Subject: Farm carrier robot for agricultural colleges

Hello,

We are a small machining and sheet-metal shop that builds machines to order, each for a single customer. Agricultural colleges keep asking us for a tracked humanoid carrier: a robot with head, arms and hands that brings tools to a lesson and carries the harvest back. It travels folded down with a crate on its back, and stands up to demonstrate. We expect to build 20 a year. We have no moulds or casting patterns, and two fitters do all the assembly.

Standing, it should be 1,800 mm tall. Folded, it must fit a trailer bay 1.1 m wide and 1.4 m long. The trailer's lift takes 200 kg, without payload.

It carries 15 kg in the colleges' own 50-litre box: 366 x 450 mm at the foot, 406 x 486 mm over the rim and 310 mm high. Students load it, so the underside of the box should be no higher than 750 mm in the folded position. It must also raise the loaded box, roughly level, to a 900 mm packing bench. Each hand lifts 5 kg, grips tool handles of 20 to 40 mm, and reaches at least 650 mm from shoulder to knuckles.

It works on farm tracks, in mud and showers. It should keep up with a class at 1 m/s and climb a 15-degree ramp fully loaded. The colleges charge at 48 V. The supply must give 2,000 W when driving and arm work coincide, and last four hours of mixed work.

Students stand close to it. A stop button must lie between 0.6 and 1.7 m above the ground, both folded and standing. After a stop, or with the battery flat, staff must be able to free a trapped person and roll the machine away.

Please send us a design that we can build.

Regards

**Design reasoning**

Three loads size this machine: the ramp sizes the tracks, the raised body sizes the leg, and 5 kg at arm's length sizes the arms. I take the brief's limits first: 200 kg of machine and 25 kg of payload, 2,207 N in all. On 15 degrees that needs 571 N, and mud at an assumed 0.15 of the force on the ground adds 0.15 x 2,207 x cos 15 = 320 N.

**Folding a tall body over two tracks**

The tracks are 380 mm high and their belts leave 420 mm between them. The shoulder centres are 722 mm apart, so the trunk can't lie between the tracks. Its hip has to rest above them, and I put it at 485 mm. Standing, with 877 mm from hip to crown, the hip must rise to 923 mm.

A telescopic mast needs 438 mm of stroke, but only 320 mm lies between the deck and the folded hip. It would need several stages, and still a hip joint. A single link from an ankle at 250 mm loses too: it would be 673 mm long, and laid flat it puts the hip down between the tracks.

So the leg has two links. A 438 mm shin lies flat between the tracks, and a 235 mm thigh stands on its end. Ankle, knee and hip fold the trunk forward over the chassis. A rack on the pelvis, with two strips of loop tape, holds the box; matching hook strips must be welded under it, if the colleges agree and their boxes are polypropylene: I have to ask both.

**Holding the body up**

A linear actuator at the ankle, on a 100 mm crank swinging 90 degrees, would keep only 71 mm of lever at its ends. For 516 N m it would have to push 7.3 kN, and it would need room of its own beside the joint. I use coaxial drives instead: a strain wave reducer, frameless motor, brake and servo drive in a turned housing. Sixteen joints share this plan in six sizes, so the fitters learn one assembly.

The ankle gives 4.3 x 160 x 0.75 = 516 N m all day, and knee and hip 3.3 x 160 x 0.75 = 396 N m. The payload in both hands, at full reach from the hip, takes about 124 N m. With the body's own weight I estimate 375 N m at most at the hip. Stretched out level to the rear, ankle and knee would need about 930 and 550 N m. The ankle drive is already 161.5 mm long between plates 214 mm apart, so I don't enlarge it. The controller must refuse such poses.

Each leg joint has its reducer on the left and a hollow trunnion in a ball bearing on the right. The shin and hip plates are 12 mm 6061-T6. Six M10 screws hold each shin plate at the ankle: at 22 kN each and a friction of 0.15, the bare driven side would hold 6 x 22 x 0.15 x 45 = 891 N m, only 8% over the peak of 823. The pressure under the heads is 22,000 / 106 = 208 MPa, below the alloy's yield of about 240. Knee and hip have six M8 screws on a 72 mm circle. Up to that yield under their heads each may clamp with 240 x 69 = 16.6 kN, and bare plates would hold 6 x 16.6 x 0.15 x 36 = 538 N m: enough for the rated 396, not for the drives' peak of 647. So a steel friction shim, 0.1 mm thick and coated with diamond, lies under the driven plate of each leg joint. The peaks then ask a friction of 647 / (6 x 16.6 x 36) = 0.18 at knee and hip, and 0.14 at the ankle. The shims' grip is to be tested; until then the controller keeps knee and hip below 538 N m. It can't limit a closing brake, which holds up to 6 x 160 = 960 N m there and 10 x 160 = 1,600 N m at the ankle: the shock of a stop has to be worked out too. Dowel holes through the deck into the ankle cheeks, and through the thigh's rear web into its cheeks, are reamed together once the bearings line up.

**Arms for 5 kg**

Upper arm, forearm and hand measure 300, 280 and 141 mm to the knuckles. A tool lies in the palm 121 mm from the wrist. Its 49 N then puts 34 N m on the shoulder, 20 on the elbow and 5.9 on the wrist, against rated torques of 60, 34 and 7.5. The arm's own weight takes most of what is left at the shoulder.

Arm brackets are milled in one piece. The longer arm links are channels closed by 3 mm cheeks. Bought flat actuators turn the hands and move the neck. Each finger has a self-locking screw actuator on a 14 mm crank; its 110 N gives at most 110 x 14 / 58 = 27 N at the end of the first phalanx. Rubber pads face the handle.

**Stones, mud and belt pull**

Motors in the chassis would need the battery's place: rails and battery fill 262 of the 276 mm between its sides. Sealed hub motors sit at the front wheels instead. A 19-tooth sprocket on a 25 mm pitch moves the belt 475 mm a turn. At 145 rpm that is 1.15 m/s. The rated 45 N m pulls 45 / 0.0756 = 595 N a track, so 1,190 N against the 891 needed.

A fixed rear idler would leave the belt no give when a stone gets in. Two 1,200 N gas struts hold it, and let it move 20 mm when the belt's pull nears an estimated 1,400 N. One wheel of each track hangs on a bogie and lifts 12 mm against rubber.

**Making twenty a year**

The large plates are cut by laser, then bored or tapped where something fits. Shafts, wheels and housings are turned. With no moulds, the outer shells are sintered in PA12 powder and painted; left and right come from mirrored files. Reducers, motors, bearings, battery and most of the electronics are bought.

**Power, stopping and leads**

The battery is 48 V and 40 Ah, 1,920 Wh. It lies low in the chassis and slides out to the rear. Its 80 A fuse passes 3,840 W. Two contactors in series feed the drives, and a safety relay watches them and the stop button, which stands on a pod between the shoulders, beyond the box.

For a rescue, a key switch and three hold-to-run buttons release the brakes of tracks, body or arms without the computer. With the battery flat, they would be dead until somebody brought a 48 V supply. So a sealed 48 V pack of 0.5 Ah stands beside the right contactor, and the battery keeps it charged. One group at a time draws 1 A, which takes 0.33 Ah in the 20 minutes that I allow for a rescue. An outside supply can still feed them through a socket.

An 8 mm harness runs through the hollow trunnions of ankle and knee. From the waist on, leads pass through the joints' wire tubes as loose cores, which can wind round each other as a joint turns; seals close the tubes.

**Building and reaching it again**

Joint units and track units are built on the bench. Chassis, ankle tower and battery come first, then thigh and shin, then the tracks. The drives slide back so that the belts go on from outside, with the outer discs off. The upper body is lowered between the hip plates onto two pins, then screwed. Most covers come off by screws from outside; the shin covers' screws lie under glued panels, and the shoulder covers need the arm off first.

**Check against the brief**

- Height: met, 250 + 438 + 235 + 877 = 1,800 mm.
- Folded size: met. It is 952 mm wide over the shoulder guards, and 1.19 m long with the fingers straight.
- Mass: rated at 170 kg. My sum by groups is about 167 kg, and it must be weighed; both are under 200.
- Box height: met, about 650 mm at its higher end.
- Bench: met. With the ankle at 66 and the knee at 82 degrees, the hip is at 876 mm and the box at about 1.01 m.
- 15 kg in the box: within the drives' ratings by estimate, in the allowed poses; to be tested.
- 5 kg a hand: to be tested. A straight, level arm brings the shoulder to about its rated 60 N m; the peak is 123. The hip's estimated 375 N m is only 5% under its rated 396, and must be summed again from weighed parts.
- Reach: met, 721 mm. Grip on 20 to 40 mm handles: to be tested.
- Speed: met, 1.15 m/s. Ramp: the pull is met; grip and tipping are to be tested.
- Supply: 48 V met. 2,000 W takes 42 A, which the fuse passes; the battery must be ordered for it. Four hours allow a mean of 480 W; I estimate 450, to be tested. That leaves 6% for ageing and reserve, so the battery must grow or the load shrink.
- Charging: a 10 A socket is fitted. Whether the colleges' 48 V chargers suit this battery is a question to them.
- Stop button: met, about 0.71 m folded and 1.48 m standing.
- Students close by: not shown. Pinch points, speeds and forces need a risk assessment before release.
- Freeing a person and rolling it away: provided for after a stop and with a flat battery, to be tested. The pack lasts 0.5 / 1 = 0.5 hours, against the 20 minutes allowed. Once released, a raised body sinks slowly and could press on someone beneath; how staff prop it first is still to be settled.
- Mud and showers: not met yet. Water in the charge socket, main switch, start button, key switch or stop button could put the machine out of action, so all five are bought sealed. Battery, brake chopper, computer, chest board and hand controllers aren't yet, though vents and slots let water near them: they need sealed cases.
- No moulds or patterns: met. Whether two fitters can assemble 20 a year is to be tested.

Three other needs are still missed. Clearance under the chassis is only about 42 mm, so deep ruts are out. The chassis must sit higher between the tracks, by what measured ruts ask, with the leg shortened to keep 1,800 mm. The box comes off before the body stands upright or turns fully at the waist; a switch in the rack must block both moves while a box is on it. Its place, its lead and the safe input that reads it have to be worked out. And the leg relies on the controller to keep out of the stretched poses. A separate safety controller must watch the leg's angles and close the brakes in time; its limits have to be worked out from the leg's speed and the brakes' delay. The model below lacks these three changes, the sealed cases and the battery's reserve, and all of them hold up its release.

design.py (build123d, millimetres) builds the pieces and their assembly, and ends with product, the parts list, where each made piece names the folder of its shop programs. Its other words: bodies: what moves as one, the first standing still; joins: how the copies of a body hold; joints: a tree, each at 0 in the pose drawn; stops: copies that meet at the end of a range; loops: pins that close a linkage; couples: gears, screws, belts and cables; rolls: how it runs on the floor; cables: drawn only; order: each copy with the way it comes from, and how far; show: about six seconds of the product at work; along: threaded on before the wire is fixed; bends: pressed aside as the other moves; yearly: how many are made in a year; spec: the ratings, loads, sizes and flows of such a product; drives: what moves each axis; tools: tool points with their payload; tolerances: datums, sizes and fits that matter, by piece. Part 1 of 6:

FILE: design.py
"""Tracked humanoid carrier, 1800 mm tall, folded for travel with a crate on its back. Its front is +y."""

import math
from contextlib import contextmanager
from functools import cache, partial
from types import SimpleNamespace

from build123d import *


def polar(radius, angle):
    return radius * math.cos(math.radians(angle)), radius * math.sin(math.radians(angle))


def circle_of(pcd, count, start=0):
    return [polar(pcd / 2, start + 360 * k / count) for k in range(count)]


def both_sides(spots):
    """Each spot, and its mirror image in x."""
    return [(side * x, *rest) for x, *rest in spots for side in ((1, -1) if x else (1,))]


# Metric screws (ISO 261, ISO 273 medium, ISO 4762); all that go into metal are set with medium thread-locker
PITCH = {2: 0.4, 2.5: 0.45, 3: 0.5, 4: 0.7, 5: 0.8, 6: 1.0, 8: 1.25, 10: 1.5}
CLEAR = {2: 2.4, 2.5: 2.9, 3: 3.4, 4: 4.5, 5: 5.5, 6: 6.6, 8: 9, 10: 11}
HEAD = {2: 3.8, 2.5: 4.5, 3: 5.5, 4: 7, 5: 8.5, 6: 10, 8: 13, 10: 16}
SINK = {2: 4.4, 2.5: 5.2, 3: 6.2, 4: 8, 5: 9.5, 6: 11, 8: 14.5, 10: 17.5}  # counterbores
PILOT_HOLE = {2.2: 1.75, 2.9: 2.3}  # for screws that cut their own thread in nylon
SLIP, BOND, PRESS = 0.04, 0.05, 0.02  # on the diameter: play of a pilot, gap for adhesive, grip of a press fit
JOURNAL, SEAT_GRIP, STILL_PLAY = 0.01, 0.01, 0.01  # a turning shaft over its bearing's bore (ISO 286 k5), a standing ring over its seat (N7), and a standing axle under the bore (g6)
HOUSING_PLAY = 0.1
LEAD_IN = 0.5
GROOVE = 1.5  # depth of the grooves that locate one plate on another
GROOVE_PLAY = 0.1

# Printed shells
WALL = 3
SEAM = 0.8  # between two shells
POST_D, WELL_D, POST_FLOOR = 14, 8.5, 3  # a screw post, the well in it, and what is left under the head

# Skeleton
ANKLE_Y, ANKLE_Z = 120, 250
SHIN, THIGH = 438, 235
KNEE_Y, HIP_Z = ANKLE_Y - SHIN, ANKLE_Z + THIGH
BACK_SLOPE = 3.5  # the trunk rises toward the head
SPINE = 45  # the spine lies this far behind the hip axis
WAIST_AT, SHOULDER_AT, CROWN_AT = 222, 560, 877  # along the spine from the hip axis
SHOULDER_X = 361
UPPER_ARM, FOREARM = 300, 280

# Ball bearings, all sealed and with C3 clearance: bore, outside and width give the number, kN, grams, and the flange of the flanged kind
BEARINGS = {(15, 24, 5): (6802, 2.1, 7, (26, 1.1)), (20, 32, 7): (6804, 4, 18, (35, 1.5)), (25, 37, 7): (6805, 4.3, 22, (40, 1.5)), (30, 42, 7): (6806, 4.5, 26, (45, 1.5)),
            (40, 52, 7): (6808, 4.9, 33, (55, 1.5)), (50, 65, 7): (6810, 6.1, 52, (68, 1.5)), (15, 28, 7): (6902, 4.3, 16, (30.5, 1.5))}

HARNESS_D, STOP_LEAD_D, STOP_LEAD_AT, STOP_LEAD_HOLE = 8, 4, -4, 8  # the stop button's lead passes through the waist's cover and wire tube, beside the harness

# Joint cartridges in six sizes. The output face is z = 0 and the motor lies below it
CARTRIDGE_TABLE = dict(
    size=(14, 20, 25, 32, 40, 50),
    ratio=(100, 160, 160, 160, 160, 160),
    cup=("flat", "flat", "flat", "flat", "full-length", "flat"),
    mean_limit=(7.7, 34, 75, 151, 451, 590),  # the reducer's, in N m
    rated=(7.5, 34, 60, 90, 396, 516),  # N m all day at the joint's low speed: the lesser of the reducer's mean torque limit and motor x ratio x 0.75
    peak=(19, 64, 123, 250, 647, 823),  # the lesser of the reducer's repeated peak and the motor's
    reducer_grams=(330, 630, 1150, 2100, 3900, 6000),
    od=(60, 74, 90, 112, 126, 157),  # the reducer's flange
    rim_t=(6, 7, 9, 10, 12, 14),
    seat=(19, 24, 30, 34, 54, 48),  # output face to the back of that flange
    length=(25, 30, 37, 43, 66, 62),
    nose_d=(46, 59, 71, 92, 104, 131),
    pilot_d=(41, 52, 62, 78, 88, 118),
    pcd=(53, 66, 80, 101, 114, 143),
    count=(6, 6, 8, 8, 12, 12),
    screw=(3, 3, 4, 5, 5, 6),
    screw_length=(16, 20, 25, 25, 30, 35),
    out_d=(40, 50, 62, 80, 92, 116),
    out_pcd=(30, 40, 48, 62, 72, 90),
    out_screw=(3, 4, 5, 6, 8, 10),
    spigot_d=(16, 20, 24, 32, 44, 56),
    dowel=(0, 0, 0, 0, 8, 10),  # one clocks the plate on ankle, knee and hip; the six screws carry the torque by friction
    body_d=(46, 58, 70, 86, 100, 128),  # the motor housing
    collar_t=(3, 4, 5, 6, 8, 8),
    motor_d=(40, 50, 60, 70, 85, 115),  # the frameless motor
    stack=(8, 14, 10, 10, 32, 25),
    overhang=(3.6, 4, 4.5, 5, 5.5, 6.5),
    motor_rim=(1.5, 1.6, 1.8, 2, 2.2, 2.8),
    stator_bore=(25.5, 35, 43, 51, 63, 87),
    air_gap=(0.4, 0.6, 0.6, 0.6, 0.6, 0.6),
    rotor_bore=(17, 26, 33, 40, 51, 72),
    slots=(12, 18, 18, 18, 18, 24),
    motor_torque=(0.1, 0.42, 0.5, 0.75, 3.3, 4.3),
    stator_grams=(60, 112, 138, 193, 610, 919),
    rotor_grams=(22, 49, 54, 72, 265, 367),
    lead_d=(2.5, 3, 3, 4, 5, 6),  # the motor's leads, and the hole for them and their sleeve
    lead_hole=(3.3, 4.2, 4.2, 5.5, 6.6, 7.5),
    shaft_bore=(10, 14, 18, 22, 30, 38),  # the rotor shaft
    shaft_flange_d=(30, 41, 50, 60, 73, 95),
    shaft_flange_t=(2.5, 3, 3, 4, 5, 5),
    shaft_pcd=(24, 34, 42, 51, 63, 85),
    shaft_screw=(2, 2.5, 3, 3, 4, 4),
    shaft_screw_length=(6, 8, 8, 8, 12, 12),
    tail_d=(14, 19, 24, 29, 38, 48),
    nut_t=(2.5, 2.5, 2.5, 2.5, 4, 4),  # the nut on its tail
    nut_pitch=(0.5, 0.5, 0.5, 0.75, 0.75, 0.75),
    bearing=((15, 24, 5), (20, 32, 7), (25, 37, 7), (30, 42, 7), (40, 52, 7), (50, 65, 7)),
    tube_d=(9, 13, 16, 20, 28, 36),  # the wire tube
    tube_wall=(1, 1.5, 1.5, 1.5, 2, 2),
    bush_d=(11, 15, 19, 23, 32, 40),  # the bush that centres it in the shaft's tail
    tube_plug=((5, 4, 5), (8, 4, 6), (10, 4, 6), (14, 7, 9), (), ()),  # the latched plug that passes through it: width, height, and how deep it engages
    outlet_amps=(3, 10, 10, 35, 0, 0),
    tube_leads=(((0, 3),), ((0, 4),), ((0, 5),), ((3, HARNESS_D), (STOP_LEAD_AT, STOP_LEAD_D)), (), ()),  # x and diameter of each lead in the tube
    brake_t=(10, 12, 13, 15, 18, 23),
    brake_torque=(0.2, 0.5, 1, 2, 6, 10),
    brake_grams=(60, 130, 200, 350, 600, 1200),
    brake_screw_length=(12, 16, 16, 16, 20, 25),
    seal_lip=(0.8, 0.8, 1.4, 1.4, 1.6, 1.6),  # the lip of the tube's seal is so much wider than the bore
    drive_t=(14.5, 14.5, 14.5, 23.5, 18.5, 18.5),
    drive_amps=(5, 15, 15, 15, 30, 45),
    drive_grams=(20, 30, 45, 60, 140, 220),
    cover_pcd=(35, 44, 53, 62, 76, 104),
    cover_screw=(2, 2.5, 3, 3, 4, 4),
    cover_screw_length=(30, 35, 35, 45, 45, 50),
    plate_t=(8, 10, 12, 12, 12, 15),  # the plate that the cartridge is screwed to
    plate_r=(31, 38, 46, 57, 64, 80),
)
SPIGOT_H, SKIRT = 3, 4
RUNNING_GAP = 0.6  # drawn between the parts of a bought unit, on the diameter
COVER_WALL, COVER_END, COVER_LAP = 1.5, 2, 4.5
O_RING, O_RING_SQUEEZE, O_RING_GROOVE = 1.5, 0.35, (1.2, 3.2)  # it seals the cover's lap; its groove, from the housing's back
ENCODER_T, ENCODER_GAP, ENCODER_HUB, BOARD_T, SOCKET_H = 1.5, 0.5, 2.5, 1.6, 2.5
TAIL_FLAT, NUT_WALL, NUT_HOLE = 0.6, 3.5, 1.6  # the flat that drives the brake's hub; the nut has two holes for a pin spanner
TUBE_PLAY, BUSH_L, BUSH_SUNK = 0.06, 5, 3
DOWEL_LENGTH, DOWEL_PLAY, DOWEL_TIP_ROOM = {8: 20, 10: 24}, 0.2, 2  # the dowel is pressed into the plate, and slips into the reducer's output
# The keyed plugs of the cables from drive to drive. Each has a round nose that fills its port in the cover
ARM_PLUG = SimpleNamespace(name="Drive plug", w=10, h=8, out=10, port=7, nose=6, amps=10, grams=3)
HARNESS_PLUG = SimpleNamespace(name="Harness plug", w=16, h=15, out=16, port=14, nose=8, amps=35, grams=12)
PORT_PLAY, NOSE_KEY = 0.2, (4, 1)  # the flat that keys a nose in its socket: where it begins, and its depth
PLUG_BODY, PLUG_STEP, PLUG_BARB, OUTLET_ANGLE = 3, 0.5, 0.3, 60  # a flat plug: its length behind the socket, the step to its nose, and its latch; where it lies on the drive
CLAMP_LIP, CLAMP_FLAT, CORE_D = 0.8, 0.5, 1  # a clamp in the drive's board holds the lead's cores in a short sleeve, and they go on loose to the plug
SEAL_L, SEAL_HEAD, SEAL_LIP_T, SEAL_WALL = 8, (3, 1), 2, 3  # the bung that shuts a wire tube at the output; its head is so much wider, and so thick
CORES = "logic supply, enable, brake release and CAN"  # what every lead carries beside the 48 V


def cartridge_sizes(column):
    j = SimpleNamespace(**{name: row[column] for name, row in CARTRIDGE_TABLE.items()})
    j.mount = j.seat + j.collar_t
    j.out_t = 2.5 * j.out_screw + 2
    j.flange_d, j.flange_w = BEARINGS[j.bearing][3]
    j.hub_d = j.bearing[0] + 2.6
    j.tube_bore = j.tube_d - 2 * j.tube_wall
    j.input_z = -j.length - 0.5
    j.stack_z = j.input_z - j.shaft_flange_t - j.shaft_screw - 0.5 - j.overhang
    j.bulkhead_z = math.floor(j.stack_z - j.stack - j.overhang - 0.5)
    j.back_z = j.bulkhead_z - j.bearing[2]
    j.race_z = j.back_z - j.flange_w
    j.brake_z = j.back_z - j.brake_t
    j.brake_screw_z = j.back_z + min(2 * j.cover_screw, 6) - j.brake_screw_length
    j.nut_z = j.brake_z - ENCODER_GAP - ENCODER_T
    j.tail_z = j.nut_z - j.nut_t
    j.tube_z = j.tail_z - ENCODER_T
    j.board_z = j.tail_z - 2 * ENCODER_GAP - ENCODER_T - 1
    j.drive_z = j.brake_z - j.drive_t
    j.end_z = j.drive_z - COVER_END
    j.plug = ARM_PLUG if j.size < 32 else HARNESS_PLUG
    j.port = (-j.body_d / 2, 0, j.drive_z + j.plug.port / 2 + 0.7)
    j.ports = [Pos(j.port)] + ([] if j.tube_plug else [Plane((0, 0, j.end_z), (0, 0, 1), (1, 0, 0)).location])
    j.holes = circle_of(j.pcd, j.count, 0 if j.count == 12 else 90 if j.count == 6 else 22.5)
    j.out_holes = circle_of(j.out_pcd, 6, 30)
    j.shaft_holes = circle_of(j.shaft_pcd, 3 if j.size < 40 else 6)
    j.cover_holes, j.brake_holes = circle_of(j.cover_pcd, 3), circle_of(j.cover_pcd, 3, 30)
    j.dowel_at = polar(j.out_pcd / 2, 60)
    j.motor_lead, j.brake_lead = polar(j.cover_pcd / 2, 60), polar(j.cover_pcd / 2, -60)
    j.lap_d, j.groove_d, j.board_r = j.body_d - 2 * COVER_WALL - 0.1, j.body_d - 2 * (COVER_WALL + O_RING - O_RING_SQUEEZE), j.body_d / 2 - 2.5
    if j.tube_plug:
        _, height, nose = j.tube_plug
        j.outlet = Rot(0, 0, OUTLET_ANGLE) * Pos(j.board_r - 3 - nose, 0, j.board_z - BOARD_T - height / 2 - 0.3)  # the socket's mouth
    return j


J14, J20, J25, J32, J40, J50 = map(cartridge_sizes, range(6))

# Flat hollow actuator of the hand roll and the neck: back face on z = 0
FLAT_D, FLAT_L, FLAT_OUT_D, FLAT_OUT_T, FLAT_SPIGOT_D, FLAT_BORE = 50, 34, 34, 9, 15, 12  # the bore passes a slim USB-C plug, 10 x 5, and then a flat plug beside its lead
FLAT_HOLES, FLAT_OUT_HOLES = circle_of(38, 4, 45), circle_of(24, 4, 45)
FLAT_SOCKET_R, HAND_DRIVE_AT = 19, 46
FLAT_SOCKET = Plane((-FLAT_SOCKET_R, 0, 0), (0, 0, 1), (1, 0, 0)).location  # it takes the flat plug of the smallest cartridge, as the hand's controller does
FLAT = SimpleNamespace(size=0, mount=0, plate_t=8, spigot_d=FLAT_SPIGOT_D, out_holes=FLAT_OUT_HOLES, out_screw=3, way_w=FLAT_BORE)

# Between the arm's drives lies a bracket milled in one piece, or a channel: a link with two cheeks, closed by the next drive's plate
BRACKET_TABLE = dict(
    rise=(34, 43, 53, 62.5),  # from an output to the axis that its bracket carries
    half=(24, 27, 33, 39),  # the radius of the bracket's flange
    flange_t=(8, 8, 10, 11),
    flange_screw_length=(10, 14, 16, 20),
    arch=(0, 7, 8, 9),  # the cable leaves through this height of the upright
    slit=(0, 5, 6, 7),  # it is laid in through this slit in the flange, so that no plug has to pass; water drains there too
    foot=(27.5, 34.5, 42.5, 0),  # a plate that stands in a groove: axis to foot
    edge_at=(19, 22, 27, 0),  # the two screws in its foot
    edge_screw=(4, 4, 5, 0),
    link_edge_length=(16, 16, 20, 0),
    link_t=(0, 8, 10, 12),
    link_half=(0, 27, 33, 38),
    link_screw_length=(0, 12, 16, 20),
    way=((), (21, 31, 8), (42, 140, 12), (50, 140, 12)),  # the link's cable slot: from, to, width
    cheek_start=(0, 0, (44, 0), (10, 34)),  # along the link: where its cheeks begin, and how far their noses run to clear the drive
    cheek_screws=(0, 0, (52, 110, 150, 196), (22, 61, 100, 160, 202)),
    cheek_end_screws=(0, 0, (-16, 16), (-22, 24)),  # in the plate's edges, from its axis
    cheek_screw=(0, 0, (4, 10), (5, 12)),
)
SLIT_ANGLE, LINK_DRAIN_D, LINK_DRAIN_Z = 60, 3, 4.5  # the slit lies between two screws; a hole drains each link's pilot bore
CHEEK_T, CHEEK_ROOT, CHEEK_EDGE = 3, 30, 7  # thickness, depth below the link at the near end, and the margin round a screw
for column, drive in enumerate((FLAT, J14, J20, J25)):
    vars(drive).update({name: row[column] for name, row in BRACKET_TABLE.items()})
    drive.face = drive.mount + drive.plate_t / 2  # from the middle of a plate to its drive's output


# Track units. Places are (y, z); sizes across run from the middle of the belt
TRACK_X, BELT_W, BELT_T, TREAD_H, TREADS = 285, 150, 10, 8, 44
WHEEL_R, ROLLER_R = 72, 39
AXLE_Z = WHEEL_R + BELT_T + TREAD_H
NEAR, FAR, APEX = (-305, AXLE_Z), (505, AXLE_Z), (-22, 290)
BOGIE_AXLE, ROAD_AXLE = (45, AXLE_Z), (220, AXLE_Z)
BULGE, BULGE_R, FAR_ROLLER_AT = 22, 700, 275  # the near run bows out over its roller
LUG_H, LUG_ROOT, LUG_TIP, LUG_ROWS = 8, 12, 7, ((-51, -39), (-11, 11), (39, 51))
BAR_L, BAR_BLOCK, CLEAT, CLEAT_AT, CLEAT_ANGLE = 10, (18, 40), (11, 34), 48, 40
SPROCKET_TEETH, SPROCKET_W, SPROCKET_PLAY, LUG_PITCH = 19, 22, 1.5, 25  # it is the far wheel, where the belt wraps eight teeth
CORD = SPROCKET_TEETH * LUG_PITCH / math.tau - WHEEL_R  # the belt's cords, where its pitch holds, lie this far under its inner face
TRACK_GAP, TRACK_PLATE_T, BOGIE_T, SLIDE_T, MOUNT_T = 36, 8, 12, 14, 18
TRACK_FACE = TRACK_GAP + TRACK_PLATE_T
WHEEL_W, WHEEL_HUB_W, WHEEL_GROOVE, WHEEL_HOLES, WHEEL_HOLE_D = 68, 36, (28, 10), circle_of(80, 6), 25
WHEEL_BEARING, AXLE_COLLAR, AXLE_SCREW, AXLE_THREAD, END_FLOAT = (15, 28, 7), 18, 8, 20, 0.1
DISC_IN, DISC_OUT, DISC_WEB, DISC_RIM, DISC_SEAT = 60, 80, 8, 7, 4
DISC_SLOTS, DISC_SLOT_W, DISC_SLOT_R = 6, 6, (24, 54)
AXLE_SHOULDER, SHAFT_END = WHEEL_HUB_W / 2 - WHEEL_BEARING[2], DISC_OUT - DISC_WEB + DISC_SEAT
APEX_SHOULDER = TRACK_GAP - BEARINGS[WHEEL_BEARING][3][1]  # the apex shaft's bearings have their flanges inside the plates
DRUM_FACE = SPROCKET_W / 2 + DISC_WEB  # a drum on each side of the sprocket carries the belt
HUB_CAP_D, HUB_CAP_T, HUB_CAP_RECESS = 76, 10, (34, 4)
ROLLER_CAP_D, ROLLER_CAP_NECK = 66, (24, 10)  # its neck keeps it outside the belt's lugs
# Each bogie swings on a sleeve, and lifts its wheel 12 mm against a rubber block in its window; a sleeve in a slot stops it both ways
PIVOT, BOGIE_STOP_AT, BOGIE_SPRING_AT, BOGIE_SWING = (-91, 128), (10, 142), (-25, 132), 5
PIVOT_BORE, PIVOT_OD, PIVOT_L, PIVOT_FLANGE, PIVOT_WALL, PIVOT_CH = 30, 34, 16, 42, 2, 1  # the bogie's flanged composite bush
BOGIE_FACE, BOGIE_FLOOR = TRACK_FACE + PIVOT_WALL + END_FLOAT, 97
SLEEVE_D, SLEEVE_L, SLOT_PLAY = 15, 15, 0.3
BOGIE_SPRING_W, BOGIE_SPRING_T, BOGIE_SPRING_SET = 24, 15, 3  # it is so much longer than its room, and presses with 130 N
# The near idler's axle runs in slots, and two gas struts hold it at their ends: it gives when a stone raises the belt's pull to 1400 N, and lets out 34 mm of belt
STRUT_SCREW_AT, STRUT_D, STRUT_ROD_D, STRUT_NEWTONS, RECOIL = (-142, AXLE_Z), 22, 10, 1200, 20
STRUT_L, STRUT_TUBE, STRUT_EYE_D, STRUT_T, STRUT_FACE = STRUT_SCREW_AT[0] - NEAR[0], (40, 120), 18, 12, 53
STRUT_ROD_L, STRUT_PISTON = 78, (16, 6)
GUIDE_BORE, GUIDE_OD, GUIDE_L, GUIDE_FLANGE, GUIDE_T, GUIDE_CH = 15, 21, 15, 27, 3, 0.4  # a sintered bush rolls in each slot, with its flange inside the plate
GUIDE_FACE = TRACK_GAP - END_FLOAT - GUIDE_T
JACK_Y, JACK_Z, JACK_MOUNT, JACK_SCREW_AT = (288, 318), (72, 148), (303, 132), (303, 83)
JACK_LINE, JACK_SCREW_L = (106, MOUNT_T / 2), 80  # the jack screws tension each belt to 800 N; they stand far enough off the plate for a socket
SLIDE_REAR, SLIDE_R, SLIDE_SCREWS = 352, 24, ((372, AXLE_Z), (400, AXLE_Z))
SLIDE_AHEAD, SLIDE_BACK = 8, 32  # slid back, the drive leaves 63 mm of slack; the belt's lugs need 50 to pass over the wheels
MOTOR_SLIDE_R, MOTOR_SLIDE_ROWS = 62, (-15, 15)
MOTOR_SLIDE_SCREWS = [(y, z + row) for y, z in SLIDE_SCREWS for row in MOTOR_SLIDE_ROWS]
WASHER, WIDE_WASHER, HEAVY_WASHER = (16, 8.4, 1.6), (24, 8.4, 2), (28, 10.5, 4)  # ISO 7089 M8, ISO 7093 M8 and DIN 6340 M10
SPACER_D, STANDOFF_D, STANDOFF_PILOT = 30, 40, (20, 5)
MOUNT_SCREW, MOUNT_SPIGOT_D, MOUNT_THREAD = 10, 18, 34  # spigots on standoffs and spacers carry each track unit, and one screw clamps each stack
HUB_MOTOR_D, HUB_MOTOR_L, HUB_FLANGE, HUB_NOSE_D, HUB_OUT_D, HUB_SPIGOT_D = 96, 66, (120, 8), 88, 64, 24
HUB_HOLES, HUB_OUT_HOLES, HUB_OUT_T, HUB_SPIGOT_H, STUB_FLANGE_T = circle_of(108, 6), circle_of(48, 6), 18, 12, 8
HUB_SEAT = TRACK_FACE + SLIDE_T
STUB_FLOAT = 1  # the motor locates the stub shaft, so the outer ring of its bearing slides in the tension slide (H7), this far off the shoulder


def beside_run(a, b, along, out):
    """A place beside the line from one wheel's centre to the next."""
    a, ahead = Vector(a), (Vector(b) - Vector(a)).normalized()
    spot = a + ahead * along + Vector(ahead.Y, -ahead.X) * out
    return spot.X, spot.Y


NEAR_ROLLER = beside_run(APEX, NEAR, math.dist(APEX, NEAR) / 2, WHEEL_R + BULGE - ROLLER_R)
FAR_ROLLER = beside_run(FAR, APEX, math.dist(FAR, APEX) - FAR_ROLLER_AT, WHEEL_R - ROLLER_R)
BELT_PATH = [(*APEX, WHEEL_R), (*beside_run(APEX, NEAR, math.dist(APEX, NEAR) / 2, WHEEL_R + BULGE - BULGE_R), BULGE_R), (*NEAR, WHEEL_R), (*FAR, WHEEL_R)]
TRACK_PLATE = [(*NEAR, 22), (NEAR[0] + RECOIL, AXLE_Z, 22), (-215, 102, -14), (*STRUT_SCREW_AT, 13), (150, 108, -28), (*ROAD_AXLE, 22), (412, 78, 14), (412, 104, 14),
               (296, 192, -16), (*FAR_ROLLER, 18), (190, 222, -24), (*APEX, 62), (-122, 236, -22), (*NEAR_ROLLER, 18), (-224, 190, -14)]
TRACK_WINDOW, APEX_HOLES, APEX_HOLE_D = [(-178, 132, 8), (-140, 132, 8), (-140, 166, 8)], [(30, 204), (50, 204)], 7  # the outer plate has these two under the apex disc
INNER_WINDOW = [(60, 170, 10), (140, 172, 10), (60, 236, 10)]
BOGIE = [(*PIVOT, 34), (-72, 92, 12), (*BOGIE_AXLE, 20), (88, 102, 14), (*BOGIE_STOP_AT, 16)]
BOGIE_WINDOW = [(-40, BOGIE_FLOOR + 7, 7), (-4, BOGIE_FLOOR + 7, 7), (*BOGIE_SPRING_AT, BOGIE_SPRING_W / 2 + 2)]

# Chassis
CHASSIS_W, CHASSIS_Y, FLOOR_Z, DECK_Z, CHASSIS_R = 300, (-215, 450), 45, 165, 20
SKIN_T, FLOOR_T, SIDE_T, DECK_T, END_LAP, EAVES = 2, 3, 10, 10, 55, 3
SIDE_X = CHASSIS_W / 2 - SKIN_T
SIDE_Y, SIDE_Z = (CHASSIS_Y[0] + CHASSIS_R, CHASSIS_Y[1] - CHASSIS_R), (FLOOR_Z + FLOOR_T, DECK_Z - DECK_T)
EDGE_SCREWS_Y, END_SCREWS_Z, END_SCREW_IN = (-148, -20, 120, 260, 383), (70, 135), 42
PANEL_AT, PANEL_WINDOW, PANEL_SIZE, PANEL_T, PANEL_SCREW_X = (-19, 82), (124, 36), (152, 46), 3, 69
SOCKET_X, SWITCH_X, BUTTON_X = -44, -4, 36
SOCKET_D, BUTTON_D, SWITCH_CUT = 20, 19, (28.5, 22)  # GX20 socket, 19 mm push button, 31 x 25 rocker switch
# The brake release in the front end: a socket for an outside supply, a key switch, and a button each for tracks, body and arms
RELEASE_Z, RESCUE_X, KEY_X, KEY_D, KEY_DEPTH, RELEASE_BUTTONS_X = 122, -80, -40, 22, 45, (10, 45, 80)
SOCKET_DEPTH, BUTTON_DEPTH = 24, 30
RESCUE_PACK, RESCUE_PACK_AT = (26, 96, 92), (123, 388)  # it feeds the brake release if the battery is flat, and stands between the right contactor and the chassis side
VENTS_X, VENTS_Z, VENT_W = (62, 74, 86), (92, 120), 4
CORNER_SLIT_X, CORNER_SLIT_Z, CORNER_SLIT_W = -120, (92, 146), 3
# The battery slides in from the rear between two rails, onto two pins and a blind-mate socket, and is screwed to the rails' ends
BATTERY, BATTERY_Y, BATTERY_HANDLE_X, BATTERY_HANDLE, BATTERY_EAR_T = (236, 470, 94), 85, 92, (76, 34, 10), 3  # handle: length, reach, bar
RAIL_T, RAIL_H, RAIL_PLAY, RAIL_SCREWS_Y = 12, 24, 1, (-110, 85, 280)
RAIL_X, RAIL_Y = BATTERY[0] / 2 + RAIL_PLAY + RAIL_T / 2, (BATTERY_Y - BATTERY[1] / 2, BATTERY_Y + BATTERY[1] / 2)
DOCK_T, DOCK_H, DOCK_SCREWS_Z, DOCK_PIN, DOCK_PINS = 8, 70, (6, 18), (8, 24), both_sides([(70, 45)])
DOCK_SOCKET, DOCK_SOCKET_Z, DOCK_SOCKET_SCREWS, DOCK_POLES_X = (56, 24), 45, both_sides([(35, 0)]), (-16, 16)
DRAINS, DRAIN_D = both_sides([(105, -185), (105, 425)]), 6.6
CONTACTOR, CONTACTOR_AT, CONTACTOR_FEET = (40, 58), both_sides([(75, 385)]), both_sides([(25, 0)])
AMPLIFIER, AMPLIFIER_AT, AMPLIFIER_FEET = (56, 104, 30), both_sides([(92, 292)]), [(0, -47), (0, 47)]
CONVERTER, CONVERTER_AT, RADIO, RADIO_AT, BOX_FEET = (56, 70, 24), (-92, 392), (44, 70, 20), (92, 392), [(0, -30), (0, 30)]
CHOPPER, CHOPPER_AT, SAFETY_RELAY, SAFETY_RELAY_AT = (56, 70, 30), (0, 405), (40, 104, 30), (0, 414)
EAR_T, EAR_L = 3, 10
POWER_BOARD, POWER_BOARD_AT, POWER_BOARD_HOLES, BOARD_LIFT = (110, 100), (0, 295), both_sides([(50, -45), (50, 45)]), 6
HARNESS_X, HUB_CABLE_D = 38, 8
POWER_PLUGS = {"battery": (30, 42), "feed": (41.5, 50), "switch": (-18, 50), "start": (-9, 50), "safety": (9, 50), "contact": (-41.5, 50), "chopper": (0, -36),
               "release": (0, -16.5), "converter": (-43, 20), "radio": (43, 20), "track": (34, -8), "body": (HARNESS_X, -50)}
POWER_PLUG_H = {"battery": 6, "release": 7, "converter": 7, "radio": 7, "track": 15, "chopper": 15, "body": 7}  # where the leads leave them; the others at 3
DECK_HATCH = (-44, 44), (354, 388)
HOOD = [(DECK_Z, (-136, 136, 228, 445, 12)), (DECK_Z + 55, (-136, 136, 228, 445, 12)), (DECK_Z + 85, (-114, 114, 240, 425, 10))]
HOOD_SCREWS, GASKET_T, GASKET_GAP, GASKET_W, GASKET_STOP_D = both_sides([(128, 256), (128, 416)]), 3, 2, 8, 9  # the posts' feet set the gasket's squeeze
GROMMET_HOLE, HOOD_CABLE_Z, HARNESS_Z = 20, DECK_Z + 38, DECK_Z + 18
HOOD_PORTS = [(HARNESS_D, (HARNESS_X, HOOD[0][1][2], HARNESS_Z), -1), (STOP_LEAD_D, (HARNESS_X + 28, HOOD[0][1][2], HARNESS_Z), -1),
              *((HUB_CABLE_D, (x, HOOD[0][1][3], HOOD_CABLE_Z), 1) for x, _ in AMPLIFIER_AT)]  # cable, place, way out along y

# Ankle, knee and hip: the reducer's output on the left, a trunnion on the right
LEG_X, LEG_T = 107, 12  # inner faces and thickness of the shin and hip plates
LEG_OUT = LEG_X + LEG_T
SHIM_T = 0.1  # a friction shim lies between each driven plate and its reducer's output
DRIVE_X = SHIM_T - LEG_X  # the output faces of the leg's reducers
IDLER_X, IDLER_T, TRUNNION_T = 80, 12, 13
TOWER_FOOT, TOWER_SCREWS_Y = 90, (-72, -40, 40, 72)
TOWER_X = (DRIVE_X + J50.mount + J50.plate_t / 2, IDLER_X + IDLER_T / 2)
TOWER_SCREWS = [(x, ANKLE_Y + y) for x in TOWER_X for y in TOWER_SCREWS_Y]
TOWER_DOWEL, TOWER_DOWELS_Y = (6, 16), (-56, 56)  # reamed through deck and cheek once the ankle's two bearings are in line
TOWER_DOWELS = [(x, ANKLE_Y + y) for x in TOWER_X for y in TOWER_DOWELS_Y]
TOWER_COVER_R, TOWER_COVER_FOOT = 89, 97
ANKLE_CLOCK = 30  # turns the cartridge's side port clear of the deck, so that its plug goes in

# Shin, in (y, z) as it lies
SHIN_OUTLINE = [(-296, 224, 24), (ANKLE_Y, ANKLE_Z, 78), (-24, 345, 24), (-138, 374, 24), (-246, 374, 24), (-288, 344, 24), (-308, 290, 24)]
SHIN_PANEL = [(-272, 240, 10), (-158, 240, 10), (-85, 278, 10), (-62, 334, 10), (-175, 362, 10), (-250, 350, 10), (-280, 312, 10)]
SHIN_WINDOWS = [[(-236, 244, 12), (-196, 244, 12), (-228, 300, 12)], [(-110, 244, 12), (12, 244, 12), (-10, 300, 12), (-176, 300, 12)]]
SHIN_X, SHIN_BEVEL, SHIN_SPLIT, SHIN_RECESS, SHIN_PANEL_T = 168, 15, -8, 4, 2
SHIN_STRIP, SHIN_STRIP_DEPTH = ((117, 133), (-340, -278), (324, 400)), 1.2  # a sunken strip in the rim, above the knee
KNEE_CLOCK = -30  # turns the knee's screws and dowel clear of the barrel's posts
KNEE_R, BARREL_RIBS, BARREL_SCREW_PCD, BARREL_PORT = 54, (10, 16, 22, 28, 34), 74, (22, 26)  # the port is a notch, open to the rim: width, and the height of the harness in it
SHIN_POSTS, ANKLE_POSTS = [(-236, 338), (-160, 250), (-96, 332)], [(40, 296), (40, 212), (182, 250)]
SHIN_WEB_Y, SHIN_WEB_Z, SHIN_WEB_T, SHIN_WEB_SCREWS = (-205, 5), (214, 326), 10, (-190, -125, -60, -10)

# Thigh, in (y, z) from the knee
COLUMN = [(0, 0, 69), (20, 10, 60), (10, THIGH, 72), (-5, THIGH, 75), (-42, THIGH + 10, 54), (-53, 10, 30)]
COLUMN_X, COLUMN_EDGE = 103, 11
NOTCH_W, NOTCH_Y, NOTCH_Z = 96, -86, 262
CREST = [(56, 0), (82, 55), (82, 175), (52, 206)]  # half of the raised panel, from its foot up
CREST_H, CREST_DISH, CREST_DISH_DEPTH, LEDGE_Z = 6, [(52, 26), (66, 58), (66, 96)], 2, 229
CREST_LINE, CREST_LINE_DEPTH = (3, 6), 1.5  # a groove follows the panel's edge, this far in
THIGH_WEB_Z, THIGH_WEB_T, THIGH_WEB_SCREWS, THIGH_WINDOW = (12, 222), 6, (55, THIGH / 2, THIGH - 55), (36, 74)
THIGH_DOWEL, THIGH_DOWELS_Z = (5, 12), (86, THIGH - 86)  # reamed through rear web and cheek once the bearings of knee and hip are in line
THIGH_SHELL_SCREWS = both_sides([(83, 22), (83, 212)])
HIP_CAP_D, HIP_CAP_T = 100, 13

# Pelvis, in (along the spine, toward the back) from the hip
RACK_Z, RACK_T, RACK_Y, RACK_W, RACK_SCREWS_Y = 139, 4, (0, 218), 300, (146, 200)
TAPE, TAPE_X = (25, 200, 1), 70  # two strips of hook and loop tape hold the crate on the rack
CRATE_Z = RACK_Z + RACK_T + 2 * TAPE[2]
HIP_PLATE = [(0, 0, 72), (200, -10, 12), (202, RACK_Z - 10, 10), (132, RACK_Z - 20, 20)]
WAIST_PLATE_Z, WAIST_PLATE_SCREWS = (-15, RACK_Z - 1), (-6, 12, 116, 130)  # a pair of cap screws at each end of its edge holds the hip's torque by friction
WAIST_PLATE_SUNK = 6.5  # their heads lie within the hip plates
WAIST_PLATE_Y = WAIST_AT - J32.mount - J32.plate_t / 2
WAIST_PIN = (6, 20)  # the waist plate is lowered onto one in each hip plate
WAIST_PIN_AT = (WAIST_PLATE_Y, WAIST_PLATE_Z[0] - WAIST_PIN[0] / 2)
PELVIS_COVER = [(92, -22, 6), (132, -50), (218, -50, 8), (218, 110, 8), (104, 110, 8), (92, 90, 8)]
PELVIS_BOSS, PELVIS_BOSS_D, PELVIS_BOSS_H, PELVIS_SCREWS = (128, 30), 66, 8, [(150, 92), (204, 32)]

# Crate
CRATE_Y, CRATE_H, CRATE_FOOT, CRATE_TOP, CRATE_RIM, CRATE_LIP, CRATE_R, CRATE_T = 107, 310, (366, 450), (386, 466), (406, 486), 12, 22, 2
HANDLE_W, HANDLE_DROP, HANDLE_BAR, HANDLE_Z, CRATE_LIFT = 176, 44, 13, 282, 400

# Trunk, in x, along the spine, and toward the back
TRUNK_HALF, TRUNK_PLATE_T, TRUNK_SCREW_AT = 52, 6, 36  # the two plates stand this far each side of the spine
WAIST_FLANGE_W, WAIST_FLANGE_T, WAIST_FLANGE_SCREWS_X = 140, 16, (-54, -18, 18, 54)
TRUNK_WEB_X, TRUNK_WEB_Y, TRUNK_WEB_T, TRUNK_WEB_SCREWS = 66, (262, 486), 8, (286, 380, 474)
NECK_AT, NECK_PLATE_T, NECK_HOLE = 620, 10, 56
SHOULDER_PLATE_X = SHOULDER_X - J25.rise - J25.mount
TRUNK_PLATE = [(70, WAIST_AT), (70, 250, 20), (150, 400, 20), (150, 470, 20), (170, 503, 10), (SHOULDER_PLATE_X, 503), (SHOULDER_PLATE_X, NECK_AT)]
TRUNK_WINDOWS = [[(84, 392, 10), (124, 404, 10), (104, 444, 10), (84, 444, 10)], [(160, 540, 12), (226, 540, 12), (226, 584, 12), (160, 584, 12)],
                 [(24, 556, 10), (96, 516, 10), (96, 586, 10), (24, 586, 10)]]
LOWER_POSTS, UPPER_POSTS = [(55, 268), (100, 360)], [(125, 475), (125, 560)]
COMPUTER, COMPUTER_AT, COMPUTER_FEET = (120, 130, 44), 355, both_sides([(45, -60), (45, 60)])
CHEST_BOARD, CHEST_BOARD_AT, CHEST_BOARD_HOLES = (100, 60), 492, both_sides([(45, -25), (45, 25)])
CHEST_PLUGS, CHEST_PLUG_H = {"supply": (-5, -14), "computer": (-32, -12), "arm": (32, 12), "neck": (0, 12)}, 10
TRUNK_SKIN = [(226, [(60, -78), (98, -66), (137, 47), (132, 113), (90, 124)]),  # the right half of each section, from the chest round to the back
              (250, [(66, -92), (108, -78), (148, 38), (152, 128), (100, 134)]),
              (310, [(76, -122), (124, -104), (178, 8), (199, 127), (120, 136)]),
              (360, [(80, -132), (132, -112), (200, 2), (204, 127), (120, 137)]),
              (386, [(82, -134), (136, -114), (184, 4), (186, 122), (120, 136)]),
              (500, [(90, -138), (146, -112), (181, 10), (179, 116), (120, 134)]),
              (600, [(80, -112), (140, -92), (181, 10), (179, 112), (120, 130)]),
              (640, [(56, -66), (110, -54), (170, 10), (168, 98), (110, 112)])]
TRUNK_SPLIT, BACK_SPLIT, CHEST_SPLIT = -28, 384, 440
WING_X, WING = (100, 290), [(496, -25), (636, -25), (636, 106), (600, 124), (522, 136), (496, 108)]
ARMPIT = [(190, 20), (266, 20), (284, 50), (284, 104), (190, 104)]
RIB_Y, RIB = (400, 445), [(165, 14), (226, 14), (232, 58), (220, 66), (250, 70), (250, 136), (238, 147), (212, 147), (200, 112), (165, 104)]
YOKE_RING_AT, YOKE_RING_D, YOKE_RING_TOP, YOKE_BOSS_D = (136, 582), 88, 137, 38
# The stop button, IEC 60947-5-1 22 mm, stands on a pod between the shoulders, beyond the crate: 710 mm up when folded, and 1480 upright
STOP_AT, STOP_D, STOP_GROMMET_HOLE, STOP_POD_D, STOP_POD_H, STOP_POD_SCREWS = (0, SHOULDER_AT), 22, 12, 70, 50, [(0, -26), (0, 26)]

# Neck and head
NOD_AT, NOD_RANGE = NECK_AT + FLAT_L + FLAT.rise, (-25, 75)  # folded, it lifts its face to look along the path
NAPE_NOTCH = (30, 28)  # half width and height of the room that the neck then needs in the skull
HEAD_PLATE_X, HEAD_PLATE_T, HEAD_FRONT, HEAD_REAR, HEAD_POSTS = FLAT_L + FLAT.plate_t / 2, 8, -96, 30, (62, 124)
HEAD_PLATE = [(0, 0, 22), (54, HEAD_FRONT + 4, 4), (128, HEAD_FRONT + 4, 4), (128, HEAD_REAR - 4, 4), (50, HEAD_REAR - 4, 4)]
HEAD_WINDOW = [(46, -2, 12), (72, -62, 12), (100, -62, 12), (100, -2, 12)]
HEAD_SKIN = [(-12, (54, -84, 36, 14, 26)), (32, (72, -112, 44, 26, 30)), (102, (76, -120, 46, 32, 30)), (157, (68, -102, 40, 28, 26)), (CROWN_AT - NOD_AT, (36, -66, 10, 14, 16))]
FACE_SPLIT, CAMERA, CAMERA_AT, CAMERA_SCREWS = -52, (25, 30), (102, -98), [(95, -89), (109, -89)]

# Arm shells, in the right arm's frame: x outward, z toward the back; stations run down the arm
SHOULDER_R, SHOULDER_HALF, SHOULDER_MOUTH = 57, 67, (-58, 49)
UPPER_ARM_SKIN = [(0, (-54, 54, -62, 62, 14, 14, 14, 14)), (30, (-58, 58, -68, 68, 18, 18, 20, 20)), (110, (-58, 58, -68, 68, 18, 18, 22, 22)),
                  (170, (-56, 60, -58, 66, 20, 16, 22, 22)), (225, (-52, 54, -48, 63, 14, 14, 18, 18)), (246, (-46, 46, -44, 56, 14, 14, 16, 16))]
UPPER_ARM_RIDGE = [(64, 20, 69), (100, 26, 80), (150, 24, 78), (196, 18, 66)]  # station, half width, top
UPPER_ARM_POSTS, GUARD_POSTS = {1: both_sides([(27, 50), (27, 190)]), -1: both_sides([(27, 72), (27, 128)])}, [(72, 24), (100, -24)]
GUARD = [(-30, [(2, -90), (56, -74), (80, -5), (70, 72), (8, 96)]), (-5, [(2, -98), (61, -77), (88, -5), (76, 75), (8, 105)]), (135, [(4, -122), (68, -86), (115, -5), (108, 62), (17, 138)])]
GUARD_KNOB, GUARD_KNOB_D, GUARD_KNOB_H = (96, -45, -5), 16, 8  # on its ridge
GUARD_WALL = 4  # it takes the knocks
GUARD_TRIM = [(-12, -40), (-2, 85), (60, 136), (-80, 136), (-80, -40)]  # what is cut from its two tips, in x and station
ELBOW_R, ELBOW_X, ELBOW_BOSS, FOREARM_SPLIT = 44, (-69, 53), (64, 9), -35
FOREARM_SKIN = [(0, (-64, 48, -38, 38, 8, 8, 8, 8)), (55, (-70, 54, -48, 55, 12, 22, 20, 16)), (110, (-72, 54, -57, 55, 12, 22, 24, 10)),
                (190, (-72, 54, -57, 55, 12, 22, 24, 10)), (245, (-48, 52, -54, 52, 12, 14, 16, 12))]
CROOK = [(0, 0), (-43, -34), (-43, -80), (80, -80), (80, 80), (36, 80)]  # the room that the elbow's fork needs, in y and z
FOREARM_POSTS, FOREARM_INNER_POSTS = [(90, -20), (178, 20)], [(68, 21), (68, -21)]
FOREARM_DIMPLE, FOREARM_SLOT, RECESS = (82, 22, 36), ((176, 222), (4, 36)), 2
COVER_DIMPLE, COVER_DIMPLE_WAY, COVER_DIMPLE_D = (-48, -222, 46), (-3, -1, 3), 9  # in the inner cover's upper bevel
VENT_AT, VENT_D, VENT_H = 140, 64, 8
WRIST_SKIN = [(-32, (-60, 52, -58, 53, 12, 5, 5, 16)), (50, (-60, 52, -58, 53, 14, 5, 5, 16))]
WRIST_PLAN = [(0, 0, 31), (-22, -46, 4), (56, -46, 4), (56, 26, 4)]
WRIST_CAP_D, WRIST_CAP_TOP, WRIST_POSTS = 54, 72, both_sides([(20, -25)])

# Hand, in the right hand's frame, from the middle of the wrist
HAND_ROLL, CURL = {"left": 12, "right": 2}, {"left": 32, "right": 62}
THUMB_SWING, THUMB_CURL = {"left": 0, "right": 15}, {"left": 20, "right": 40}
KNUCKLE_X, KNUCKLE_AT = 29, 141
FINGERS, THUMB_Z = {"little": 27, "ring": 12, "middle": -3, "index": -18}, -44
THUMB_AXIS, THUMB_RANGE = (-8, -33), 180  # swung right round, the thumb faces the index finger
PALM_Z, PALM_T, PALM_WALL, PALM_PLATE_T = (-27, 41), 6, (3, 7), 3  # its lower and upper wall
PALM_SLEEVE = (5, 3.2, 7.5, 1)  # outside, bore and flange of the steel sleeves that take the clamp of the palm's screws and pass the roll's torque to the nylon
PALM_HOLLOW = [(-14, 80), (-14, 90), (11, 97), (11, 128)]  # x and station under the palm plate: a heel, then the hollow in which a handle lies
PALM_LIP_X, PALM_PAD, PALM_PAD_AT, PAD_T = 18, (56, 28), (4, 116), 2  # across and along
HAND_SKIN = [(52, (-60, 52, -54, 52, 10, 5, 5, 6)), (120, (-60, 52, -52, 50, 10, 5, 5, 6)), (150, (-60, 50, -46, 46, 10, 5, 5, 4))]
HAND_COVER_X, HAND_COVER_POSTS, PALM_PLATE_SCREWS = (12, 49), [(22, 92), (22, 116)], [(85, 37.5), (83, -20), (123, 37.5)]
HAND_BOSS_AT, HAND_BOSS_D, HAND_BOSS_TOP, HAND_PANEL, HAND_PANEL_H = (8, 66), 26, 57, ((-116, -60), (-38, 32)), 2  # a ring on the cover's edge, and the raised panel on its back

SERVO_X, SERVO_Z, SERVO_AT, SERVO_SCREWS, SERVO_SHAFT = (-14, -2), (-50, -27), (63, 89), [(67, -46), (80, -46)], (6, 7, 5)  # shaft: across, length, over its flat
THUMB_LEGS, THUMB_HUB_R, THUMB_PIN, THUMB_PLAY, THUMB_RELIEF, HOLDER_T = ((52, 56), (89.7, 98)), 5.5, (4, 10), 0.3, 1.2, 9  # the fork that straddles the servo, with a pin as its second bearing
CONTROLLER, CONTROLLER_AT, CONTROLLER_LIFT, CONTROLLER_HOLES = (30, 54), (107, 4.5), 6, both_sides([(11, -15), (11, 15)])
LEAD_D, LEAD_SLOT, LEAD_SOCKET_AT, LEAD_HOLES_X = 2, ((-53, -39), 5), 108, (-6, 18)  # the leads of the fingers, and the holes for those of servo and thumb
THUMB_BIGHT, THUMB_BIGHT_R = (-18, 75, -55), 10  # x, station and z of the turn in the thumb's lead, which unrolls under the servo as the thumb swings round

# Fingers, from the knuckle: x along the finger, y toward the palm. They close round a handle of 20 to 40 mm, each with 25 N
PHALANX, MIDDLE, TIP, HOOK, FINGER_W, FORK_W, FORK_R, TONGUE_W = 58, 30, 24, 40, 13.8, 8, 13, 7.4
PROXIMAL_R, DISTAL_R, TIP_R, LINK_GAP, LINK_T, LINK_W, LINK_EYE = 6, 5, 3.5, 2.6, 2, 4, 5.6
JOINT_PIN, LINK_PIN, PIN_PLAY, PIN_GRIP = 3, 2.5, 0.3, 0.08  # a hole that grips a pin's knurl is sintered this much under size, and trued with a reamer
FORK_PIN_L, TONGUE_PIN_L, CLEVIS_PIN_L = 14, 7, 16  # each goes right through both cheeks
KNUCKLE_PIN_L, ANCHOR_PIN_L = 60, 52  # those that the four fingers share: the fingers are 58.8 across
CRANK, LEVER, ANCHOR, FIST = polar(14, 215), polar(8.5, 212), polar(10, 132), 88
LINK_L = math.dist(ANCHOR, (PHALANX + LEVER[0], LEVER[1]))
TIP_FRAME = Pos(MIDDLE, 0) * Rot(0, 0, HOOK)
PROXIMAL = [(*CRANK, 3.5), (44, -6, 3), (PHALANX, 0, PROXIMAL_R), (0, 0, PROXIMAL_R)]
DISTAL = [(*LEVER, 3), (MIDDLE, 0, DISTAL_R), (*tuple((TIP_FRAME * Pos(TIP, DISTAL_R - TIP_R)).position)[:2], TIP_R),
          (MIDDLE - (DISTAL_R + 1) * math.tan(math.radians(HOOK / 2)), DISTAL_R + 1, -1), (0, 0, DISTAL_R)]
FINGER_PAD, PADS_AT = (17, 12), (36, 18.5, 16.5)  # on the proximal phalanx, the middle and the tip
# Each actuator hangs between two pins, so that its rod takes no side load
PUSHER_EYE, PUSHER_X, PUSHER_W, PUSHER_TONGUE, STROKE, ROD_D, ROD_HEAD, ROD_L = (-81, -9), (5, 60), 12, 6, 19, 5, (6.4, 4), 33
SHORTEST = math.dist(PUSHER_EYE, CRANK)
DECK_X, DECK_FACE, HAND_DECK_T, SEAT_HALF, SEAT_RIB, EYE_R = (-85, -14), -1.5, 4, 8.7, 2.4, 4

UP = (Align.CENTER, Align.CENTER, Align.MIN)
DOWN = (Align.CENTER, Align.CENTER, Align.MAX)
CUT = Mode.SUBTRACT
X, Y, Z = Vector(1, 0, 0), Vector(0, 1, 0), Vector(0, 0, 1)


def facing(origin, way):
    """A place on a face; way points out of the material."""
    return Plane(origin=origin, z_dir=way).location


def on_top(spots, z):
    return [Pos(x, y, z) for x, y in spots]


def beneath(spots, z):
    return [facing((x, y, z), -Z) for x, y in spots]


def drill(places, d, depth):
    with Locations(*places):
        Cylinder(d / 2, depth, align=DOWN, mode=CUT)


def tap(places, m, depth):
    """Blind threads, with the core hole three pitches deeper."""
    drill(places, m, depth)
    drill(places, m - PITCH[m], depth + 3 * PITCH[m])


def counterbore(places, m, through, sunk=None):
    drill(places, CLEAR[m], through)
    drill(places, SINK[m], sunk or m + 0.5)


def countersink(places, m, through):
    drill(places, CLEAR[m], through)
    with Locations(*places):
        Cone(m / 2, 1.12 * m, 0.62 * m, align=DOWN, mode=CUT)


def bore(d, top, through, at=(0, 0)):
    """A fitting bore right through, with a lead-in at its upper mouth."""
    drill([Pos(*at, top)], d, through)
    with Locations((*at, top)):
        Cone(d / 2, d / 2 + LEAD_IN, LEAD_IN, align=DOWN, mode=CUT)


def pilot(d, through):
    """A fitting bore with its lead-in on z = 0, where a spigot comes from below."""
    disc(d, 0, through, CUT)
    Cone(d / 2 + LEAD_IN, d / 2, LEAD_IN, align=UP, mode=CUT)


def dowel_holes(places, d, depth):
    """Reamed holes with a lead-in."""
    drill(places, d, depth)
    with Locations(*places):
        Cone(d / 2, d / 2 + LEAD_IN, LEAD_IN, align=DOWN, mode=CUT)


def block(xs, ys, zs, mode=Mode.ADD):
    with Locations((sum(xs) / 2, sum(ys) / 2, sum(zs) / 2)):
        Box(abs(xs[1] - xs[0]), abs(ys[1] - ys[0]), abs(zs[1] - zs[0]), mode=mode)


def disc(d, z0, z1, mode=Mode.ADD, at=(0, 0)):
    with Locations((*at, min(z0, z1))):
        Cylinder(d / 2, abs(z1 - z0), align=UP, mode=mode)


def hollow(d):
    disc(d, -500, 500, CUT)


def tangents(circles):
    """The straight runs of a band led anticlockwise round (x, y, r); a negative r is a hollow, 0 a corner."""
    runs = []
    for (x0, y0, r0), (x1, y1, r1) in zip(circles, circles[1:] + circles[:1]):
        out = math.degrees(math.atan2(y1 - y0, x1 - x0) - math.acos((r0 - r1) / math.hypot(x1 - x0, y1 - y0)))
        runs.append((Vector(x0, y0) + Vector(polar(r0, out)), Vector(x1, y1) + Vector(polar(r1, out))))
    return runs


def wrapped(circles, plane=Plane.XY, inset=0):
    """The outline of that band, as a sketch."""
    circles = [(x, y, r - inset) for x, y, r in circles]
    runs = tangents(circles)
    with BuildSketch(plane) as sketch:
        with BuildLine():
            for (a, b), (c, _), (_, _, r) in zip(runs, runs[1:] + runs[:1], circles[1:] + circles[:1]):
                Line(a, b)
                if r:
                    TangentArc(b, c, tangent=b - a)
        make_face()
    return sketch.sketch


def outline(corners, plane=Plane.XY, radius=0):
    """A polygon as a sketch; a third number rounds that corner."""
    with BuildSketch(plane) as sketch:
        points = [c[:2] for c in corners]
        area = sum(a[0] * b[1] - b[0] * a[1] for a, b in zip(points, points[1:] + points[:1]))
        Polygon(*(points if area > 0 else points[::-1]), align=None)
        for corner in corners:
            if r := corner[2] if len(corner) > 2 else radius:
                fillet(sketch.vertices().sort_by_distance(corner[:2])[0], r)
    return sketch.sketch


def inset(corners, wall, plane):
    with BuildSketch(plane) as sketch:
        add(offset(outline(corners), -wall, kind=Kind.INTERSECTION, mode=Mode.PRIVATE))
    return sketch.sketch


def slot(a, b, width, plane=Plane.XY):
    return wrapped([(*a, width / 2), (*b, width / 2)], plane)


def half_section(corners):
    """The half section of a turned piece from (diameter, z); a third number chamfers that corner."""
    points = [Vector(d / 2, z) for d, z, *_ in corners]
    cut = []
    for k, (p, corner) in enumerate(zip(points, corners)):
        beside = points[k - 1], points[(k + 1) % len(points)]
        cut += [p + (q - p).normalized() * corner[2] for q in beside] if len(corner) > 2 else [p]
    return outline([(p.X, p.Y) for p in cut], Plane.XZ)


def octagon(x0, x1, z0, z1, *bevels):
    """A box section with its corners bevelled: upper outer, upper inner, lower inner, lower outer."""
    a, b, c, d = bevels
    return [(x1, z1 - a), (x1 - a, z1), (x0 + b, z1), (x0, z1 - b), (x0, z0 + c), (x0 + c, z0), (x1 - d, z0), (x1, z0 + d)]


def symmetric(half):
    """A whole section, anticlockwise, from its right half given from the bottom up."""
    return half + [(-x, z) for x, z in half[::-1]]


def sections(rows, plane, wall=0, closed=(False, False)):
    """Sketches for a faceted loft from rows of (station, corners). With wall: the room inside, which runs out of an end that isn't closed."""
    sketches = []
    for k, (station, corners) in enumerate(rows):
        points = [Vector(p) for p in corners]
        if wall:
            walls = []
            for i, (a, b) in enumerate(zip(points, points[1:] + points[:1])):
                inward = Z.cross(b - a).normalized()
                middle = lambda row: (Vector(row[1][i]) + Vector(row[1][(i + 1) % len(points)])) / 2
                lean = max(abs((middle(row) - (a + b) / 2).dot(inward) / (row[0] - station)) for row in rows[max(k - 1, 0):k + 2] if row[0] != station)
                walls.append((inward, inward.dot(a) + wall * math.hypot(1, lean)))
            points = [Vector(p * n.Y - q * m.Y, q * m.X - p * n.X) / m.cross(n).Z for (m, p), (n, q) in zip(walls[-1:] + walls, walls)]
            if k in (0, len(rows) - 1):
                inside = math.copysign(1, rows[-2 if k else 1][0] - station)
                station += inside * (wall if closed[bool(k)] else -0.2)
        sketches.append(outline([(p.X, p.Y) for p in points], plane.offset(station)))
    return sketches


def faceted(rows, plane, wall=0, closed=(False, False), mode=Mode.ADD):
    loft(sections(rows, plane, wall, closed), ruled=True, mode=mode)


def posts(seats, skin, d=POST_D):
    """Posts that stand on the frame at seats and run out into the shell whose solid is skin."""
    with BuildPart() as part:
        with Locations(*seats):
            Cylinder(d / 2, 200, align=UP)
        add(skin, mode=Mode.INTERSECT)
    return part.part


def wells(seats, m, d=WELL_D):
    with Locations(*seats):
        Cylinder(CLEAR[m] / 2, POST_FLOOR, align=UP, mode=CUT)
    with Locations(*[seat * Pos(0, 0, POST_FLOOR) for seat in seats]):
        Cylinder(d / 2, 200, align=UP, mode=CUT)


def mirrored(make):
    """The left-hand piece to a right-hand one."""
    with BuildPart() as part:
        add(mirror(make(), Plane.YZ, mode=Mode.PRIVATE))
    return part.part


def tapped_holes(places, m, depth):
    """Threads of a bought unit, as product lists them."""
    return [{"male": False, "d": m, "pitch": PITCH[m], "from": list(p.position), "to": list((p * Pos(0, 0, -depth)).position)} for p in places]


# Standard parts


def make_screw(m, length, style="ISO4762"):
    head_d, head_h = {"ISO4762": (HEAD.get(m), m), "ISO7380": (1.9 * m, 0.55 * m), "ISO10642": (2.24 * m, 0.62 * m), "TAPPING": (1.9 * m, 0.83 * m)}[style]
    tip = [(0, -length), (0.2 * m, -length), (m, 0.8 * m - length)] if style == "TAPPING" else [(0, -length), (m, -length, min(0.12 * m, 0.6))]
    head = {"ISO4762": [(m, 0), (head_d, 0), (head_d, head_h, 0.1 * m), (0, head_h)],
            "ISO7380": [(m, 0), (head_d, 0), (head_d, 0.15 * head_h), (0.9 * head_d, 0.4 * head_h), (0.45 * head_d, head_h), (0, head_h)],
            "ISO10642": [(m, -head_h), (head_d, 0), (0, 0)],
            "TAPPING": [(m, 0), (head_d, 0), (head_d, 0.58 * head_h), (0.66 * head_d, head_h), (0, head_h)]}[style]
    with BuildPart() as screw:
        revolve(half_section(tip + head), Axis.Z)
        with BuildSketch(Plane.XY.offset(head[-1][1])):
            RegularPolygon((0.4 if style == "ISO4762" else 0.3) * m, 6, major_radius=False)
        extrude(amount=-0.55 * head_h, mode=CUT)
    return screw.part


def make_pin(d, length, knurled=False):
    with BuildPart() as pin:
        revolve(half_section([(0, 0), (d, 0, d / 10), (d, length, d / 10), (0, length)]), Axis.Z)
        if knurled:
            with Locations((0, 0, length)):
                with PolarLocations(d / 2, 6):
                    Box(0.3, 0.3, 2 * min(length / 3, 8), mode=CUT)
    return pin.part


def make_bolt(m, length, flats, height):
    with BuildPart() as bolt:
        revolve(half_section([(0, -length), (m, -length, m / 10), (m, 0), (0, 0)]), Axis.Z)
        with BuildSketch():
            RegularPolygon(flats / 2, 6, major_radius=False)
        extrude(amount=height)
    return bolt.part


def make_bearing_ring(sizes, outer, flanged=False):
    inside, outside, width = sizes
    race, (flange_d, flange_w) = inside + 0.32 * (outside - inside), BEARINGS[sizes][3]
    groove = [(race, width / 2 - 1.2), (race - 1.2, width / 2 - 0.6), (race - 1.2, width / 2 + 0.6), (race, width / 2 + 1.2)]
    foot = [(flange_d, 0), (flange_d, flange_w), (outside, flange_w)] if flanged else [(outside, 0, 0.3)]
    with BuildPart() as ring:
        if outer:
            revolve(half_section([(race + 0.2, 0), *foot, (outside, width, 0.3), (race + 0.2, width), *((a + 0.2, z) for a, z in groove[::-1])]), Axis.Z)
        else:
            revolve(half_section([(inside, 0), (race, 0), *groove, (race, width), (inside, width)]), Axis.Z)
    return ring.part


def make_nut(bore_d, flats, height):
    with BuildPart() as nut:
        with BuildSketch():
            RegularPolygon(flats / 2, 6, major_radius=False)
            Circle(bore_d / 2, mode=CUT)
        extrude(amount=height)
    return nut.part


def make_flanged_bush(d, bore_d, flange_d, flange_t, length):
    """Its flange stands on z = 0; length is without the flange."""
    with BuildPart() as bush:
        revolve(half_section([(bore_d, 0), (flange_d, 0), (flange_d, flange_t), (d, flange_t), (d, flange_t + length, 0.3), (bore_d, flange_t + length)]), Axis.Z)
    return bush.part


def make_grommet(hole, bore_d, wall, lip=1.5):
    """Sits in a wall that runs from z = 0 down; its barb is pushed through the hole."""
    rim, barb = 1.3 * hole, hole + 2
    with BuildPart() as grommet:
        revolve(half_section([(bore_d, -wall - lip), (barb, -wall - lip, lip / 2), (barb, -wall), (hole, -wall), (hole, 0), (rim, 0), (rim, lip, lip / 2), (bore_d, lip)]), Axis.Z)
    return grommet.part


# Joint cartridge


def make_reducer_ring(j):
    cavity, room = j.out_d + RUNNING_GAP, j.shaft_flange_d + RUNNING_GAP
    with BuildPart() as ring:
        revolve(half_section([(cavity, -1), (j.nose_d, -1, LEAD_IN), (j.nose_d, j.rim_t - j.seat), (j.od, j.rim_t - j.seat, LEAD_IN), (j.od, -j.seat),
                              (j.pilot_d - SLIP, -j.seat), (j.pilot_d - SLIP, -j.length, LEAD_IN), (room, -j.length), (room, -j.out_t - SKIRT - 0.3), (cavity, -j.out_t - SKIRT - 0.3)]), Axis.Z)
        drill(on_top(j.holes, j.rim_t - j.seat), CLEAR[j.screw], j.rim_t)
    return ring.part
